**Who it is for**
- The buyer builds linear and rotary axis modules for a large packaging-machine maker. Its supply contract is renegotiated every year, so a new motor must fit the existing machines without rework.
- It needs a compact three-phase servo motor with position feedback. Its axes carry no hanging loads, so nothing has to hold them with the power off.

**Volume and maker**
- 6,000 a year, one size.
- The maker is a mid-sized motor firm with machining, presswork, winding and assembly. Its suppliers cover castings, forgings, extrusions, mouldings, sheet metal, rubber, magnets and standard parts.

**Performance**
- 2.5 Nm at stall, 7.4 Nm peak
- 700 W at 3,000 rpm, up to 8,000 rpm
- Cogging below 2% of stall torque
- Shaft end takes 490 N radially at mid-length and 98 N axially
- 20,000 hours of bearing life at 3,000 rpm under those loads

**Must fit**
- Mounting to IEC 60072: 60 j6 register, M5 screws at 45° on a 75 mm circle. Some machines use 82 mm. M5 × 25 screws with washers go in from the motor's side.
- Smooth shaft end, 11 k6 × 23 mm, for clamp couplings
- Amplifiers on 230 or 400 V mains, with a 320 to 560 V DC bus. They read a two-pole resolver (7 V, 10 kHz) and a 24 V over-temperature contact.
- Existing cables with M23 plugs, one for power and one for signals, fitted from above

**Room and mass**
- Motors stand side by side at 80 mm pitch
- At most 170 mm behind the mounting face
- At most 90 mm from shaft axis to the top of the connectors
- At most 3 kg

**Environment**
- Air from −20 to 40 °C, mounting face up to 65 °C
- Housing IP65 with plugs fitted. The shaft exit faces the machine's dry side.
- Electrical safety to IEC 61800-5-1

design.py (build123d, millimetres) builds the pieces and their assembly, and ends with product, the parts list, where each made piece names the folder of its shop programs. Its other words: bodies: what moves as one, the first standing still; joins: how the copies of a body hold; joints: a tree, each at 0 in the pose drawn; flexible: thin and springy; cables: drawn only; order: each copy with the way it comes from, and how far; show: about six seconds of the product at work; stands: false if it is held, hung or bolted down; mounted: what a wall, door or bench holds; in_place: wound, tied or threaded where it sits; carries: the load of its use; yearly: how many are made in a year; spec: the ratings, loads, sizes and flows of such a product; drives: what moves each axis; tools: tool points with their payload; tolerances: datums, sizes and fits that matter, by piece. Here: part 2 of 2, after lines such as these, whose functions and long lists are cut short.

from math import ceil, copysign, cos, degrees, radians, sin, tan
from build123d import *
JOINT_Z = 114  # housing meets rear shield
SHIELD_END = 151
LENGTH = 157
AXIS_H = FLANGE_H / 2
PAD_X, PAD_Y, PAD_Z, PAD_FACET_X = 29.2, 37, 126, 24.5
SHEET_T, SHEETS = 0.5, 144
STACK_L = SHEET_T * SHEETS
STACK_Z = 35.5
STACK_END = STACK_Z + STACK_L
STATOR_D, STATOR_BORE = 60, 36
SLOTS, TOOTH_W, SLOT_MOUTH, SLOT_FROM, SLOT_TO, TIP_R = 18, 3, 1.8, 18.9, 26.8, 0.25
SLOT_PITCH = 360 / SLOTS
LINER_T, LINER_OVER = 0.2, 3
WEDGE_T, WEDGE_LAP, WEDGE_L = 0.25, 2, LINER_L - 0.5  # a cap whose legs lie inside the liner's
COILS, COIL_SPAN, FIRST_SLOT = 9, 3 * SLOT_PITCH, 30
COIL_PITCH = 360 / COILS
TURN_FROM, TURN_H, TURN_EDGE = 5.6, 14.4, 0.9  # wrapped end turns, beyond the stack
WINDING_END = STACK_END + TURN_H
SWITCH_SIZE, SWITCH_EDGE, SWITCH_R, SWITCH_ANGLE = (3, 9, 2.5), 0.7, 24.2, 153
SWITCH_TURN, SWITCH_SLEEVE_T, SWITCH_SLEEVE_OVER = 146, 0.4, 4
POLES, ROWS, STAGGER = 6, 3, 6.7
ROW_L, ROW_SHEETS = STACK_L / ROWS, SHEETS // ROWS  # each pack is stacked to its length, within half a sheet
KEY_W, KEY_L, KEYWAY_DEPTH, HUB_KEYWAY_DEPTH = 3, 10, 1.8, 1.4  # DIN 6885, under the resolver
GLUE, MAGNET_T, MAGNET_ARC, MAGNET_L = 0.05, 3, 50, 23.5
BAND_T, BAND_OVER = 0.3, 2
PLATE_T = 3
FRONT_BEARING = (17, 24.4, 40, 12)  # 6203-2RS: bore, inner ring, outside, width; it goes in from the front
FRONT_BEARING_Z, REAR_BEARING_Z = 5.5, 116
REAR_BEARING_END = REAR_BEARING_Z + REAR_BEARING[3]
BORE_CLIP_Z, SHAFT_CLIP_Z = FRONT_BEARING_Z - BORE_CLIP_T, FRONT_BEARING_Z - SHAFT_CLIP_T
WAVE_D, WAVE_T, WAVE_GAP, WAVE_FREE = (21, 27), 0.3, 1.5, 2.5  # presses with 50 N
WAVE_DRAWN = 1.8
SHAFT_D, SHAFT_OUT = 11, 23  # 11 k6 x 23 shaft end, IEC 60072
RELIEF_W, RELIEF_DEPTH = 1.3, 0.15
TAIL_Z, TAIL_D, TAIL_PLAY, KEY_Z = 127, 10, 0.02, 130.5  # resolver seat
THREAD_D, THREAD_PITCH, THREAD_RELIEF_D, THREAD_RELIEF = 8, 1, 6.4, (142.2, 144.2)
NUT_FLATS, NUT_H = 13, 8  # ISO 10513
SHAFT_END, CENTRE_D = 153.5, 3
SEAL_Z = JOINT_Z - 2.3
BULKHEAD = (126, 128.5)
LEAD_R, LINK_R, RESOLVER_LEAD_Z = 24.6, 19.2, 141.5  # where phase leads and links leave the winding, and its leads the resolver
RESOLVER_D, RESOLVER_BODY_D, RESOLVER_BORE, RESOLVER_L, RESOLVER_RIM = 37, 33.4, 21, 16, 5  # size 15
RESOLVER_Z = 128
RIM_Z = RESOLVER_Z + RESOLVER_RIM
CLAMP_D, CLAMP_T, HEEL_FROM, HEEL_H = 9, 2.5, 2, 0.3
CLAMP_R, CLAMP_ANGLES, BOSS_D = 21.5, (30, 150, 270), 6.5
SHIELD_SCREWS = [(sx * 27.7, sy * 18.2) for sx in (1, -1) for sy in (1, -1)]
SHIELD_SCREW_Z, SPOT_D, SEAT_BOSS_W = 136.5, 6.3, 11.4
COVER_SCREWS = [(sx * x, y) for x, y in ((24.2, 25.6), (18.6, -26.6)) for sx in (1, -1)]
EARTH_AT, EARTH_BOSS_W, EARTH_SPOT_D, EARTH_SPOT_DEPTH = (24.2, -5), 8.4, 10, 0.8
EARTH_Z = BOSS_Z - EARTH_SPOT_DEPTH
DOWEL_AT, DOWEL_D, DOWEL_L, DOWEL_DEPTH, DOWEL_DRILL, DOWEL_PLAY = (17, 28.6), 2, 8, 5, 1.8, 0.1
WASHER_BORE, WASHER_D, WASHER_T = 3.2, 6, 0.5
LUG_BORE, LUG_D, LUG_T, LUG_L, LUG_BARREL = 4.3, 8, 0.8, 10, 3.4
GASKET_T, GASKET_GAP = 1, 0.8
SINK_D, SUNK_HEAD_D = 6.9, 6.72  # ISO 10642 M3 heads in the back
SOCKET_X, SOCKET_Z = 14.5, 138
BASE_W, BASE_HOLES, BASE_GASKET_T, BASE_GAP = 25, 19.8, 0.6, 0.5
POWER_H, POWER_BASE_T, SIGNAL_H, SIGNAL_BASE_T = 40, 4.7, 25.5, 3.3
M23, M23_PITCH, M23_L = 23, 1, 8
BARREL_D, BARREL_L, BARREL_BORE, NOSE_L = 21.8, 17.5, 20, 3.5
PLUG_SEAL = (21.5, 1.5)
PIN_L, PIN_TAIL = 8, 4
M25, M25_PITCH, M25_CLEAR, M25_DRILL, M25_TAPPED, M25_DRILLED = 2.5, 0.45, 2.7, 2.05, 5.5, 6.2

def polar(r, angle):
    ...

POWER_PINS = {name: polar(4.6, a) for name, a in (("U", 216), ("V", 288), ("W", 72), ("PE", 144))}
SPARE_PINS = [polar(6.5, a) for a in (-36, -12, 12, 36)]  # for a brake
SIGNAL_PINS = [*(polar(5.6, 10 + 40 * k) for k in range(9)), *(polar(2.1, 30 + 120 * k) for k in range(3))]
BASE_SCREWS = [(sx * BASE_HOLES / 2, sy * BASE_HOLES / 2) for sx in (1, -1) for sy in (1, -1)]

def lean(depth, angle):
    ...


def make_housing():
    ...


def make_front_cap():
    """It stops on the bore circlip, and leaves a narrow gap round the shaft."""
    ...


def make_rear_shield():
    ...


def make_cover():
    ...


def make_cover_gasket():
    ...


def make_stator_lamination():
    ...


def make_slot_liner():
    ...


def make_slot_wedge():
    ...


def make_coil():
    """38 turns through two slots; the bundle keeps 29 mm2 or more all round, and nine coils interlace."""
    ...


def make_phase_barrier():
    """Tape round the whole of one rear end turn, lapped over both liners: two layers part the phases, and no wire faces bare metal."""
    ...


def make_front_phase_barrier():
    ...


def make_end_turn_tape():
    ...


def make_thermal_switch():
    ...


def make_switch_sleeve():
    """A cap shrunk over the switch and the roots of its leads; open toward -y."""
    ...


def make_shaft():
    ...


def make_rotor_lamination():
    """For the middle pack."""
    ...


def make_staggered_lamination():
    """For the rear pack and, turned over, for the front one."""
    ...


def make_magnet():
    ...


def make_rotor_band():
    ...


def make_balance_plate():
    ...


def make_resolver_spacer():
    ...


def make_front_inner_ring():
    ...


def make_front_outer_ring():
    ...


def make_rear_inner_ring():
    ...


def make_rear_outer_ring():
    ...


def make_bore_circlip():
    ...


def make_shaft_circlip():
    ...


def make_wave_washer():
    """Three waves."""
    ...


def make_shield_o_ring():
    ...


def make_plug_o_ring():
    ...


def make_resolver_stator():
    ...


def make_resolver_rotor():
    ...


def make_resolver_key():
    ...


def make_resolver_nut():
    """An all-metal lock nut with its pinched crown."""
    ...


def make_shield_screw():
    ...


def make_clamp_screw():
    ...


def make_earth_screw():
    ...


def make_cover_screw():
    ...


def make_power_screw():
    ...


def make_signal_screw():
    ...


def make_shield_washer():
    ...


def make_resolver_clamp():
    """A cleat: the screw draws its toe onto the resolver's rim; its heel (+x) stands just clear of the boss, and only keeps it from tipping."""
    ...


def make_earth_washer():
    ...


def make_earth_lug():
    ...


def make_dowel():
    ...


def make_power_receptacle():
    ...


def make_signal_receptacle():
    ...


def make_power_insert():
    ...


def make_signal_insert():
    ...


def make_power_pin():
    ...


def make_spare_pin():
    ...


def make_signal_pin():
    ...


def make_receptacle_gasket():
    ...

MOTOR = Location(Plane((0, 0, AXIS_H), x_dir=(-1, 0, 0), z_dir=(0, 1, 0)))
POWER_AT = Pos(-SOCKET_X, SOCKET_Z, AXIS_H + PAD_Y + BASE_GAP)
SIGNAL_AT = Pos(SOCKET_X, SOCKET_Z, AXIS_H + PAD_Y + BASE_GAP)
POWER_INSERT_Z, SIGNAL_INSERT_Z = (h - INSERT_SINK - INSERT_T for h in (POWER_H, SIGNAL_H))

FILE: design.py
SLOT_TURNS = [FIRST_SLOT + k * SLOT_PITCH for k in range(SLOTS)]
COIL_TURNS = SLOT_TURNS[::2]
END_TURNS = (STACK_Z - TURN_H, STACK_END + TURN_FROM)
ROW_TURNS = [(row - 1) * STAGGER for row in range(ROWS)]


def at(z, turn=0.0, place=(0, 0)):
    """On the motor: z behind the flange face, turned about the shaft."""
    return MOTOR * Pos(*place, z) * Rot(0, 0, turn)


SWITCH_AT = at(WINDING_END + SWITCH_SLEEVE_T, SWITCH_TURN, polar(SWITCH_R, SWITCH_ANGLE))


if __name__ == "__main__":
    stator_sheet, liner, wedge, coil = make_stator_lamination(), make_slot_liner(), make_slot_wedge(), make_coil()
    barrier, front_barrier, tape = make_phase_barrier(), make_front_phase_barrier(), make_end_turn_tape()
    middle_sheet, staggered_sheet, magnet, plate = make_rotor_lamination(), make_staggered_lamination(), make_magnet(), make_balance_plate()
    shield_screw, shield_washer, cover_screw, clamp, clamp_screw = make_shield_screw(), make_shield_washer(), make_cover_screw(), make_resolver_clamp(), make_clamp_screw()
    power_pin, spare_pin, signal_pin, power_screw, signal_screw = make_power_pin(), make_spare_pin(), make_signal_pin(), make_power_screw(), make_signal_screw()
    plug_seal, base_gasket = make_plug_o_ring(), make_receptacle_gasket()
    assembly = Compound(children=[
        at(0) * make_housing(),  # Housing-1
        at(0) * make_front_cap(),  # Front cap-1
        at(0) * make_rear_shield(),  # Rear shield-1
        at(0) * make_cover(),  # Cover-1
        at(SHIELD_END - (GASKET_T - GASKET_GAP) / 2) * make_cover_gasket(),  # Cover gasket-1
        *[at(STACK_Z + k * SHEET_T, FIRST_SLOT) * stator_sheet for k in range(SHEETS)],  # Stator lamination
        *[at(STACK_Z - LINER_OVER, turn) * liner for turn in SLOT_TURNS],  # Slot liner
        *[at(STACK_Z + (STACK_L - WEDGE_L) / 2, turn) * wedge for turn in SLOT_TURNS],  # Slot wedge
        *[at(STACK_Z + STACK_L / 2, turn) * coil for turn in COIL_TURNS],  # Coil
        *[at(STACK_Z + STACK_L / 2, turn) * barrier for turn in COIL_TURNS],  # Phase barrier
        *[at(STACK_Z + STACK_L / 2, turn) * front_barrier for turn in COIL_TURNS],  # Front phase barrier
        *[at(z) * tape for z in END_TURNS],  # End turn tape
        SWITCH_AT * make_thermal_switch(),  # Thermal switch-1
        SWITCH_AT * make_switch_sleeve(),  # Switch sleeve-1
        at(0) * make_shaft(),  # Shaft-1
        *[at(STACK_Z + (k + 1) * SHEET_T) * Rot(180, 0, 0) * staggered_sheet for k in range(ROW_SHEETS)],  # Staggered lamination
        *[at(STACK_Z + ROW_L + k * SHEET_T) * middle_sheet for k in range(ROW_SHEETS)],  # Rotor lamination
        *[at(STACK_Z + 2 * ROW_L + k * SHEET_T) * staggered_sheet for k in range(ROW_SHEETS)],  # Staggered lamination
        at(STACK_Z - PLATE_T) * plate,  # Balance plate-1
        at(STACK_END) * plate,  # Balance plate-2
        *[at(STACK_Z + (row + 0.5) * ROW_L - MAGNET_L / 2, turn + (k + 0.5) * 360 / POLES - MAGNET_ARC / 2) * magnet for row, turn in enumerate(ROW_TURNS) for k in range(POLES)],  # Magnet
        at(STACK_Z - BAND_OVER) * make_rotor_band(),  # Rotor band-1
        at(FRONT_BEARING_Z) * make_front_inner_ring(),  # Front inner ring-1
        at(FRONT_BEARING_Z) * make_front_outer_ring(),  # Front outer ring-1
        at(BORE_CLIP_Z) * make_bore_circlip(),  # Bore circlip-1
        at(REAR_BEARING_Z) * make_rear_inner_ring(),  # Rear inner ring-1
        at(REAR_BEARING_Z) * make_rear_outer_ring(),  # Rear outer ring-1
        at(SHAFT_CLIP_Z) * make_shaft_circlip(),  # Shaft circlip-1
        at(REAR_BEARING_END - (WAVE_DRAWN - WAVE_GAP) / 2) * make_wave_washer(),  # Wave washer-1
        at(SEAL_Z) * make_shield_o_ring(),  # Shield O-ring-1
        at(JOINT_Z - DOWEL_DEPTH, 0, DOWEL_AT) * make_dowel(),  # Dowel-1
        *[at(SHIELD_SCREW_Z, 0, p) * shield_washer for p in SHIELD_SCREWS],  # Shield washer
        *[at(SHIELD_SCREW_Z + WASHER_T, 0, p) * shield_screw for p in SHIELD_SCREWS],  # Shield screw
        at(REAR_BEARING_END) * make_resolver_spacer(),  # Resolver spacer-1
        at(KEY_Z, 0, (TAIL_D / 2 - KEYWAY_DEPTH, 0)) * make_resolver_key(),  # Resolver key-1
        at(RESOLVER_Z) * make_resolver_rotor(),  # Resolver rotor-1
        at(RESOLVER_Z + RESOLVER_L) * make_resolver_nut(),  # Resolver nut-1
        at(RESOLVER_Z) * make_resolver_stator(),  # Resolver stator-1
        *[at(RIM_Z, a, polar(CLAMP_R, a)) * clamp for a in CLAMP_ANGLES],  # Resolver clamp
        *[at(RIM_Z + CLAMP_T, 0, polar(CLAMP_R, a)) * clamp_screw for a in CLAMP_ANGLES],  # Clamp screw
        at(EARTH_Z, 0, EARTH_AT) * make_earth_lug(),  # Earth lug-1
        at(EARTH_Z + LUG_T, 0, EARTH_AT) * make_earth_washer(),  # Earth washer-1
        at(EARTH_Z + LUG_T + WASHER_T, 0, EARTH_AT) * make_earth_screw(),  # Earth screw-1
        *[at(LENGTH - (SINK_D - SUNK_HEAD_D) / 2, 0, p) * cover_screw for p in COVER_SCREWS],  # Cover screw
        *[place * Pos(0, 0, -(BASE_GAP + BASE_GASKET_T) / 2) * base_gasket for place in (POWER_AT, SIGNAL_AT)],  # Receptacle gasket
        POWER_AT * make_power_receptacle(),  # Power receptacle-1
        POWER_AT * Pos(0, 0, POWER_INSERT_Z) * make_power_insert(),  # Power insert-1
        *[POWER_AT * Pos(*p, POWER_INSERT_Z) * power_pin for p in POWER_PINS.values()],  # Power pin
        *[POWER_AT * Pos(*p, POWER_INSERT_Z) * spare_pin for p in SPARE_PINS],  # Spare pin
        *[POWER_AT * Pos(*p, POWER_BASE_T) * power_screw for p in BASE_SCREWS],  # Power screw
        SIGNAL_AT * make_signal_receptacle(),  # Signal receptacle-1
        SIGNAL_AT * Pos(0, 0, SIGNAL_INSERT_Z) * make_signal_insert(),  # Signal insert-1
        *[SIGNAL_AT * Pos(*p, SIGNAL_INSERT_Z) * signal_pin for p in SIGNAL_PINS],  # Signal pin
        *[SIGNAL_AT * Pos(*p, SIGNAL_BASE_T) * signal_screw for p in BASE_SCREWS],  # Signal screw
        *[place * Pos(0, 0, h - BARREL_L + PLUG_SEAL[1] / 2) * plug_seal for place, h in ((POWER_AT, POWER_H), (SIGNAL_AT, SIGNAL_H))],  # Plug O-ring
    ])


def copies(name, count):
    return [f"{name}-{k + 1}" for k in range(count)]


def point(x, y, z):
    """A point of the motor, in the product's frame."""
    return [-x, z, AXIS_H + y]


def wire(d, colour, way):
    """A lead through (point, direction) pairs of the motor."""
    return {"d": d, "finish": colour, "through": [["frame", point(*p), [-u, w, v]] for p, (u, v, w) in way]}


def bent(d, colour, *corners):
    """A lead through corners of the motor, bent at each to a radius of three diameters."""
    corners = [Vector(c) for c in corners]
    runs = [(b - a).normalized() for a, b in zip(corners, corners[1:])]
    bends = [(corner + run * side * lean(3 * d, into.get_angle(out) / 2), run) for corner, into, out in zip(corners[1:], runs, runs[1:]) for side, run in ((-1, into), (1, out))]
    return wire(d, colour, [(corners[0], runs[0]), *bends, (corners[-1], runs[-1])])


def to_pin(side, pin_at, insert_z, y):
    """The last stretch of a lead: from that height up through the pad into a contact's crimp barrel."""
    x, z = side * SOCKET_X - pin_at[0], SOCKET_Z + pin_at[1]
    return [(x, y, z), (x, PAD_Y + BASE_GAP + insert_z - PIN_TAIL, z)]


def link(start, span, spread):
    """A sleeved link on the rear end turns; it creeps outward by spread, so that it passes its neighbours."""
    stations = ((0, 0, 0.3), (0.25, 0.7, 0), (0.5, 0.7, 0), (0.75, 0.7, 0), (1, 0, -0.3))  # share of the way, height, climb
    return wire(1.2, "#d9c27a plastic", [((*polar(LINK_R + spread * share, start + span * share), WINDING_END + height), (*polar(1, start + span * share + 90), climb)) for share, height, climb in stations])


def leads():
    """Each lies in a loop behind the bulkhead, so that its contact can be crimped, clicked in and drawn out again above the pad."""
    cables = []
    # phases: where each leaves its coil, the end of its run through the window, its loop, and the foot of its rise
    for name, colour, angle, z, loop, y in (("U", "brown", 56, 132, [(15, 6, 145), (20, 26, 150)], 28), ("V", "black", 84, 148, [(20, 24, 144)], 31), ("W", "grey", 108, 134, [(3, 13, 154)], 17)):
        place = polar(LEAD_R, angle)
        cables.append(bent(2.2, f"{colour} plastic", (*place, WINDING_END), (*place, z), *loop, *to_pin(1, POWER_PINS[name], POWER_INSERT_Z, y)))
        cables.append(bent(3.2, "white fabric", (*place, WINDING_END), (*place, BULKHEAD[1])))  # glass sleeve against the window's edges
    barrel = Vector(*EARTH_AT, EARTH_Z + LUG_BARREL / 2) + (0, LUG_L, 0)
    cables.append(bent(2.2, "green plastic", barrel, barrel + (0, 6, 0), (27, 13, 146), (14, 20, 154), *to_pin(1, POWER_PINS["PE"], POWER_INSERT_Z, 31)))
    cables += [link(turn + COIL_SPAN + 2, 85, 2.8) for turn in COIL_TURNS[:6]]  # in series
    cables += [link(turn + COIL_SPAN + 2, COIL_PITCH - 2, 0) for turn in COIL_TURNS[6:8]]  # star point
    # resolver: radius and depth of each loop, and the foot of its rise
    for k, (colour, r, z, y) in enumerate((("red", 23, 148, 26), ("black", 21, 153, 24), ("yellow", 21, 152, 28), ("blue", 20, 152, 14), ("orange", 21, 153, 29), ("white", 22, 151, 27))):
        angle, rise = 180 - 8 * k, to_pin(-1, SIGNAL_PINS[k], SIGNAL_INSERT_Z, y)
        cables.append(bent(1, f"{colour} plastic", (*polar(RESOLVER_BODY_D / 2, angle), RESOLVER_LEAD_Z), (*polar(r, angle), RESOLVER_LEAD_Z), (*polar(r, angle), z), (rise[0][0], y, z), *rise))
    # thermal switch: double-insulated leads, 4 kV, out of the sleeve's open end
    on_switch = Pos(*polar(SWITCH_R, SWITCH_ANGLE), WINDING_END + SWITCH_SLEEVE_T + SWITCH_SIZE[2] / 2) * Rot(0, 0, SWITCH_TURN)
    for k, side, z, loop, y in ((6, -1, 143, (-11, 11, 142), 17), (7, 1, 146, (-16, 30, 149), 30)):
        root, corner = ((on_switch * Pos(side * SWITCH_SIZE[0] / 4, -SWITCH_SIZE[1] / 2 - out)).position for out in (0, 2 * SWITCH_SLEEVE_OVER))
        cables.append(bent(1.2, "white plastic", root, corner, (corner.X, corner.Y, z), loop, *to_pin(-1, SIGNAL_PINS[k], SIGNAL_INSERT_Z, y)))
    return cables


def put(names, way, travel):
    return {"put": [names] if isinstance(names, str) else names, "from": way, "travel": travel}


def stacked(sheets):
    return [{"put": [sheets[0]]}, *(put(sheet, REARWARD, 2) for sheet in sheets[1:])]


def across(angle):
    """The way out from the shaft at that angle, in the product's frame."""
    x, y = polar(1, angle)
    return [-x, 0, y]


REARWARD, FORWARD, ABOVE = [0, 1, 0], [0, -1, 0], [0, 0, 1]
STATOR_SHEETS, STAGGERED_SHEETS = copies("Stator lamination", SHEETS), copies("Staggered lamination", 2 * ROW_SHEETS)
PACKS = {"front pack": STAGGERED_SHEETS[:ROW_SHEETS], "middle pack": copies("Rotor lamination", ROW_SHEETS), "rear pack": STAGGERED_SHEETS[ROW_SHEETS:]}
ROTOR_SHEETS = [sheet for pack in PACKS.values() for sheet in pack]
BARRIERS = [*copies("Phase barrier", COILS), *copies("Front phase barrier", COILS)]
LINERS, WEDGES, WINDING, MAGNETS = copies("Slot liner", SLOTS), copies("Slot wedge", SLOTS), copies("Coil", COILS), copies("Magnet", POLES * ROWS)
POWER_UNIT = "M23 power receptacle, straight, 4 + 4 contacts, 630 V 28 A"
SIGNAL_UNIT = "M23 signal receptacle, straight, 12 contacts"
BARRIER_TAPE = {"bought": "aramid insulating tape 6 x 0.1, class H, half lapped", "material": "aramid paper", "finish": "#e6dcc0 plastic", "grams": 0.25}
RESOLVER_UNIT = "frameless resolver size 15, two-pole, 7 V 10 kHz, ratio 0.5, keyed 10 mm bore"


def plated_shell(unit, height):
    """A receptacle's shell; its M23 x 1 thread takes the coupling nut of the amplifier cable's plug."""
    return {"bought": unit, "material": "zinc", "finish": "#d6d8b4 metal",
            "threads": [{"male": True, "d": M23, "pitch": M23_PITCH, "from": [0, 0, height - NOSE_L], "to": [0, 0, height - NOSE_L - M23_L]}]}


def low_screw(length):
    return {"bought": f"ISO 14580 M2.5x{length} low head screw, locking patch", "material": "stainless steel 304", "finish": "stainless steel",
            "threads": [{"male": True, "d": M25, "pitch": M25_PITCH, "from": [0, 0, 0], "to": [0, 0, -length]}]}


product = {
    "name": "Servo motor, 70 mm flange, with resolver",
    "yearly": 6000,
    "pieces": {
        "Housing": {"folder": "housing", "material": "aluminium A356", "finish": "#2b2b2d paint", "inside": "aluminium"},
        "Front cap": {"folder": "front_cap", "material": "PA6", "finish": "black plastic"},
        "Rear shield": {"folder": "rear_shield", "material": "aluminium A380", "finish": "#2b2b2d paint"},
        "Cover": {"folder": "cover", "material": "aluminium A380", "finish": "#2f6596 paint"},
        "Cover gasket": {"folder": "cover_gasket", "material": "rubber NBR", "finish": "black rubber"},
        # the sheets are fully annealed silicon steel strip, sold with insulating bonding varnish
        "Stator lamination": {"folder": "stator_lamination", "material": "electrical steel M400-50A", "finish": "steel"},
        "Rotor lamination": {"folder": "rotor_lamination", "material": "electrical steel M400-50A", "finish": "steel"},
        "Staggered lamination": {"folder": "staggered_lamination", "material": "electrical steel M400-50A", "finish": "steel"},
        # the laminate is bought, rated for 155 C, above the thermal switch; liners and wedges are cut and folded from it
        "Slot liner": {"bought": f"aramid and polyester slot laminate {LINER_T} mm, class F", "material": "aramid paper", "finish": "white plastic", "grams": 0.33},
        "Slot wedge": {"bought": f"aramid and polyester slot laminate {WEDGE_T} mm, class F", "material": "aramid paper", "finish": "#e6dcc0 plastic", "grams": 0.16},
        "Shaft": {"folder": "shaft", "material": "steel C45", "finish": "steel"},
        "Balance plate": {"folder": "balance_plate", "material": "brass C360", "finish": "brass"},
        "Resolver spacer": {"folder": "resolver_spacer", "material": "stainless steel 303", "finish": "stainless steel"},
        # the wire is bought; the coils are wound from it and drawn into the slots, which they fill to 78% (the wire's square)
        "Coil": {"bought": "enamelled copper wire 0.71 mm, class H, 38 turns", "material": "copper", "finish": "copper", "grams": 31},
        "Phase barrier": BARRIER_TAPE,
        "Front phase barrier": BARRIER_TAPE,
        "End turn tape": {"bought": "glass and polyester insulating tape 9 x 0.3", "material": "glass fabric", "finish": "white fabric", "grams": 0.6},
        "Thermal switch": {"bought": "bimetal thermal switch 145 C, normally closed", "material": "PPS-GF40", "finish": "white plastic", "grams": 0.2},
        # the sleeve over the wrapped coil, and the sleeved leads, are the reinforced insulation between winding and monitor circuit (IEC 61800-5-1)
        "Switch sleeve": {"bought": "shrink cap of aramid and polyester film, three layers, 4 kV", "material": "aramid paper", "finish": "#e6dcc0 plastic", "grams": 0.07},
        "Magnet": {"bought": f"NdFeB arc magnet N45UH, {MAGNET_ARC} degrees x {MAGNET_L} x {MAGNET_T}, coated", "material": "NdFeB", "finish": "nickel", "grams": 7.26},
        "Rotor band": {"bought": "glass and epoxy banding tape, three layers", "material": "glass fabric", "finish": "#8f9a5b plastic", "grams": 4.7},
        # both bearings have rubber seals (2RS); the front one (C 9.95 kN) has a basic life of 22,000 hours at 3,000 rpm under 490 N and 98 N on the shaft end
        "Front inner ring": {"bought": "BEARING 6203"},
        "Front outer ring": {"bought": "BEARING 6203"},
        "Rear inner ring": {"bought": "BEARING 6001"},
        "Rear outer ring": {"bought": "BEARING 6001"},
        "Bore circlip": {"bought": "DIN 472 circlip 40 x 1.75", "material": "spring steel", "finish": "blackened steel", "flexible": True},
        "Shaft circlip": {"bought": "DIN 471 circlip 17 x 1", "material": "spring steel", "finish": "blackened steel", "flexible": True},
        "Wave washer": {"bought": f"bearing preload wave washer 21 x 27 x 0.3, free height {WAVE_FREE}", "material": "spring steel", "finish": "blackened steel", "flexible": True},
        "Shield O-ring": {"bought": "ORING 57.5x1.5"},
        "Dowel": {"bought": "ISO2338 2x8"},
        # shield and clamp screws are set with locking compound
        "Shield screw": {"bought": "ISO4762 M3x30"},
        "Shield washer": {"bought": "copper sealing washer 3.2 x 6 x 0.5", "material": "copper", "finish": "copper"},  # the screws' holes lie outside the O-ring
        "Resolver stator": {"bought": RESOLVER_UNIT, "material": "steel", "finish": "steel", "grams": 55},
        "Resolver rotor": {"bought": RESOLVER_UNIT, "material": "steel", "finish": "copper", "grams": 23},
        "Resolver key": {"bought": "DIN 6885 A parallel key 3 x 3 x 10", "material": "steel C45", "finish": "steel"},
        # 8 Nm, with the shaft end in a collet: 5 kN through hub, spacer and inner ring, 85 MPa at most on their seats
        "Resolver nut": {"bought": "ISO 10513 all-metal lock nut M8x1", "material": "steel", "finish": "zinc steel",
                         "threads": [{"male": False, "d": THREAD_D, "pitch": THREAD_PITCH, "from": [0, 0, 0], "to": [0, 0, NUT_H]}]},
        "Resolver clamp": {"bought": "synchro clamp cleat 9 mm, for M3", "material": "steel", "finish": "zinc steel"},
        "Clamp screw": {"bought": "ISO4762 M3x8"},
        "Earth lug": {"bought": "DIN 46234 ring terminal M4, 1.5 mm2", "material": "copper", "finish": "tin"},
        "Earth washer": {"bought": "DIN 6798 serrated lock washer M4", "material": "steel", "finish": "zinc steel"},
        "Earth screw": {"bought": "ISO4762 M4x8", "finish": "zinc steel"},
        "Cover screw": {"bought": "ISO10642 M3x12", "finish": "zinc steel"},  # set dry; 0.6 Nm squeezes the gasket by a fifth
        "Receptacle gasket": {"bought": "flat gasket for a 25 mm receptacle flange", "material": "rubber FKM", "finish": "black rubber"},
        "Power receptacle": plated_shell(POWER_UNIT, POWER_H),
        "Power insert": {"bought": POWER_UNIT, "material": "PA6-GF30 V0", "finish": "white plastic"},
        "Power pin": {"bought": POWER_UNIT, "material": "brass C360", "finish": "gold"},
        "Spare pin": {"bought": POWER_UNIT, "material": "brass C360", "finish": "gold"},
        "Power screw": low_screw(10),
        "Signal receptacle": plated_shell(SIGNAL_UNIT, SIGNAL_H),
        "Signal insert": {"bought": SIGNAL_UNIT, "material": "PA6-GF30 V0", "finish": "#52100a plastic"},
        "Signal pin": {"bought": SIGNAL_UNIT, "material": "brass C360", "finish": "gold"},
        "Signal screw": low_screw(8),
        "Plug O-ring": {"bought": "ORING 21.5x1.5"},
    },
    "bodies": {
        "frame": ["Housing-1"],
        "rotor": ["Shaft-1", *ROTOR_SHEETS, *MAGNETS, *copies("Balance plate", 2), "Rotor band-1", "Front inner ring-1", "Rear inner ring-1", "Shaft circlip-1",
                  "Resolver spacer-1", "Resolver key-1", "Resolver rotor-1", "Resolver nut-1"],
    },
    "joins": [
        *([a, b, "glue"] for stack in (STATOR_SHEETS, *PACKS.values()) for a, b in zip(stack, stack[1:])),  # bonding varnish
        *([sheet, "Housing-1", "press"] for sheet in STATOR_SHEETS[ceil(RELIEF_W / SHEET_T):]),  # shrink fit, beyond the relief
        ["Front cap-1", "Housing-1", "snap"],
        *([name, STATOR_SHEETS[0], "glue"] for name in LINERS),
        *([name, WINDING[k % COILS], "glue"] for k, name in enumerate(BARRIERS)),
        *([name, WINDING[(k - k % 2 * 3) // 2], "glue"] for k, name in enumerate(WEDGES)),
        *([name, LINERS[2 * k], "glue"] for k, name in enumerate(WINDING)),
        ["Thermal switch-1", "Switch sleeve-1", "glue"],
        ["Switch sleeve-1", "Phase barrier-4", "glue"],
        ["End turn tape-1", "Front phase barrier-1", "glue"],
        ["End turn tape-2", "Phase barrier-1", "glue"],
        ["Dowel-1", "Housing-1", "press"],
        # packs and plates go on the knurl; inner rings on ground seats
        *([name, "Shaft-1", "press"] for name in (*ROTOR_SHEETS, *copies("Balance plate", 2), "Front inner ring-1", "Rear inner ring-1")),
        *([name, "Rotor band-1", "glue"] for name in (*MAGNETS, *copies("Balance plate", 2))),
    ],
    "joints": [{"name": "shaft", "type": "hinge", "on": "frame", "moves": "rotor", "at": point(0, 0, FRONT_BEARING_Z + FRONT_BEARING[3] / 2), "axis": FORWARD}],
    # 114 turns a phase give, warm, 32 V per 1,000 rpm and 0.54 Nm/A: 2.5 Nm at stall from 4.6 A, with 102 W of heat that leaves by the
    # flange (65 C at most) and the body; 2.3 Nm at 3,000 rpm; 7.4 Nm from 14 A; 8,000 rpm needs the 560 V bus.
    "drives": [{"joint": "shaft", "by": ["Coil-1", "Magnet-1"], "rated": 2.5, "peak": 7.4, "speed": 48000, "brake": False}],
    "tools": [{"on": "Shaft-1", "at": point(0, 0, -SHAFT_OUT / 2), "payload_kg": 50}],
    # Supply: the amplifier in its cabinet; it also holds the stop button's safe torque off.
    #   Power, three phases from a 320 to 560 V DC bus, 4.6 A at stall and 14 A peak: contacts U, V, W (28 A) - 1.5 mm2 leads - coils 1, 2, 3;
    #     six links put every third coil in series, two more close the star.
    #   Earth: contact PE - 1.5 mm2 lead - lug under an M4 screw on a bare spot face of the rear shield; the housing is bonded to it
    #     by the bare joint faces, the receptacles by their screws, the cover by four screws in bare countersinks.
    #   Resolver, 7 V 10 kHz 50 mA from the amplifier's feedback input: cosine on contacts 1 and 2, sine on 3 and 4, excitation on 5 and 6.
    #   Thermal switch, 24 V 10 mA from the amplifier's monitor input: contacts 7 and 8. There is no brake, fan or board.
    "cables": leads(),
    "order": [
        {"put": ["Housing-1"]},
        {"group": "stator", "steps": [
            *stacked(STATOR_SHEETS),
            put(LINERS, REARWARD, 83),
            put(WEDGES, REARWARD, 83),  # they are drawn in together with the wires, before the end turns are formed
            *({"put": [name], "in_place": "wound"} for name in (*WINDING, *BARRIERS)),
            {"put": copies("End turn tape", 2), "in_place": "wound"},
            {"group": "switch", "steps": [{"put": ["Switch sleeve-1"]}, put("Thermal switch-1", across(SWITCH_TURN - 90), 15)]},
            put("@switch", REARWARD, 5)]},
        put("@stator", REARWARD, 98),  # into the housing at 180 C, on a mandrel that the notch and the dowel's hole clock
        put(["Front inner ring-1", "Front outer ring-1"], FORWARD, 22),
        put("Bore circlip-1", FORWARD, 10),
        put("Dowel-1", REARWARD, 10),
        {"group": "rotor", "steps": [
            {"put": ["Shaft-1"]},
            put("Balance plate-1", REARWARD, 125),
            *({"group": name, "steps": stacked(pack)} for name, pack in PACKS.items()),
            *(put(f"@{name}", REARWARD, SHAFT_END - STACK_Z + 2 - row * ROW_L) for row, name in enumerate(PACKS)),  # the tongues enter the keyway on the neck, before the knurl
            put("Balance plate-2", REARWARD, 50),
            *(put(name, across(a), 10) for name, a in zip(MAGNETS, (t + (k + 0.5) * 360 / POLES for t in ROW_TURNS for k in range(POLES)))),
            {"put": ["Rotor band-1"], "in_place": "wound"},
            put(["Rear inner ring-1", "Rear outer ring-1"], REARWARD, 40),
            put("Resolver spacer-1", REARWARD, 32),
            put("Resolver key-1", across(0), 6)]},
        put("@rotor", REARWARD, 143),  # between a guide rod through the front bearing and the tail's centre; a sleeve backs the inner ring from the front
        put("Shaft circlip-1", FORWARD, 30),
        put("Front cap-1", FORWARD, 28),
        {"group": "shield", "steps": [
            {"put": ["Rear shield-1"]},
            put("Shield O-ring-1", FORWARD, 6),
            put("Wave washer-1", FORWARD, 18)]},
        put("@shield", REARWARD, 48),
        put(copies("Shield washer", 4), REARWARD, 18),
        put(copies("Shield screw", 4), REARWARD, 46),
        put(["Resolver rotor-1", "Resolver stator-1"], REARWARD, 28),
        put("Resolver nut-1", REARWARD, 12),
        put(copies("Resolver clamp", 3), REARWARD, 22),
        put(copies("Clamp screw", 3), REARWARD, 28),
        put("Earth lug-1", REARWARD, 20),
        put("Earth washer-1", REARWARD, 20),
        put("Earth screw-1", REARWARD, 26),
        put(copies("Receptacle gasket", 2), ABOVE, 10),
        # the contacts are crimped on the leads and clicked into the inserts first; they go on with their receptacle
        put(["Power receptacle-1", "Power insert-1", *copies("Power pin", 4), *copies("Spare pin", 4)], ABOVE, 20),
        put(copies("Power screw", 4), ABOVE, 48),
        put(["Signal receptacle-1", "Signal insert-1", *copies("Signal pin", 12)], ABOVE, 42),
        put(copies("Signal screw", 4), ABOVE, 32),
        put(copies("Plug O-ring", 2), ABOVE, 20),
        # keyway and key set the resolver's rotor to the magnets; direct current from U to V and W now pulls the rotor to its zero,
        # the resolver's stator is turned until its sine vanishes, and the three clamp screws are tightened
        put("Cover gasket-1", REARWARD, 10),
        put("Cover-1", REARWARD, 12),
        put(copies("Cover screw", 4), REARWARD, 16),
    ],
    "show": [{"move": {"shaft": 90}, "seconds": 0.7}, {"move": {"shaft": 180}, "seconds": 0.7}, {"move": {"shaft": -180}, "seconds": 1.4}, {"move": {"shaft": 1440}, "seconds": 3.2, "steady": True}],
    "carries": [{"on": ["Shaft-1"], "newtons": 490}],
    "tolerances": {"Housing": {"features": [{"at": [STATOR_D / 2, 0, STACK_Z + STACK_L / 2], "size": "JS7"}]}},  # the stator seat
    "stands": False,
    "mounted": ["Housing-1"],
    # IP65 with the plugs on, for the type without a shaft seal: the shaft passes the cap's gap and the bearing's two seals, and liquid must not stand on them
    "spec": {"size": [70, LENGTH + SHAFT_OUT, 112], "grams": 2360, "ip": 65, "volts": 400, "watts": 700,
             "mates": [["Housing-1", "PCD 75"], ["Housing-1", "PCD 82"], ["Power receptacle-1", "M23x1"], ["Signal receptacle-1", "M23x1"]],
             "loads": [{"on": "Shaft-1", "newtons": 490, "way": [0, 0, -1], "at": point(0, 0, -SHAFT_OUT / 2)}, {"on": "Shaft-1", "newtons": 98, "way": REARWARD, "at": point(0, 0, -SHAFT_OUT)},
                       {"joint": "shaft", "newton_metres": 7.4}]},
}
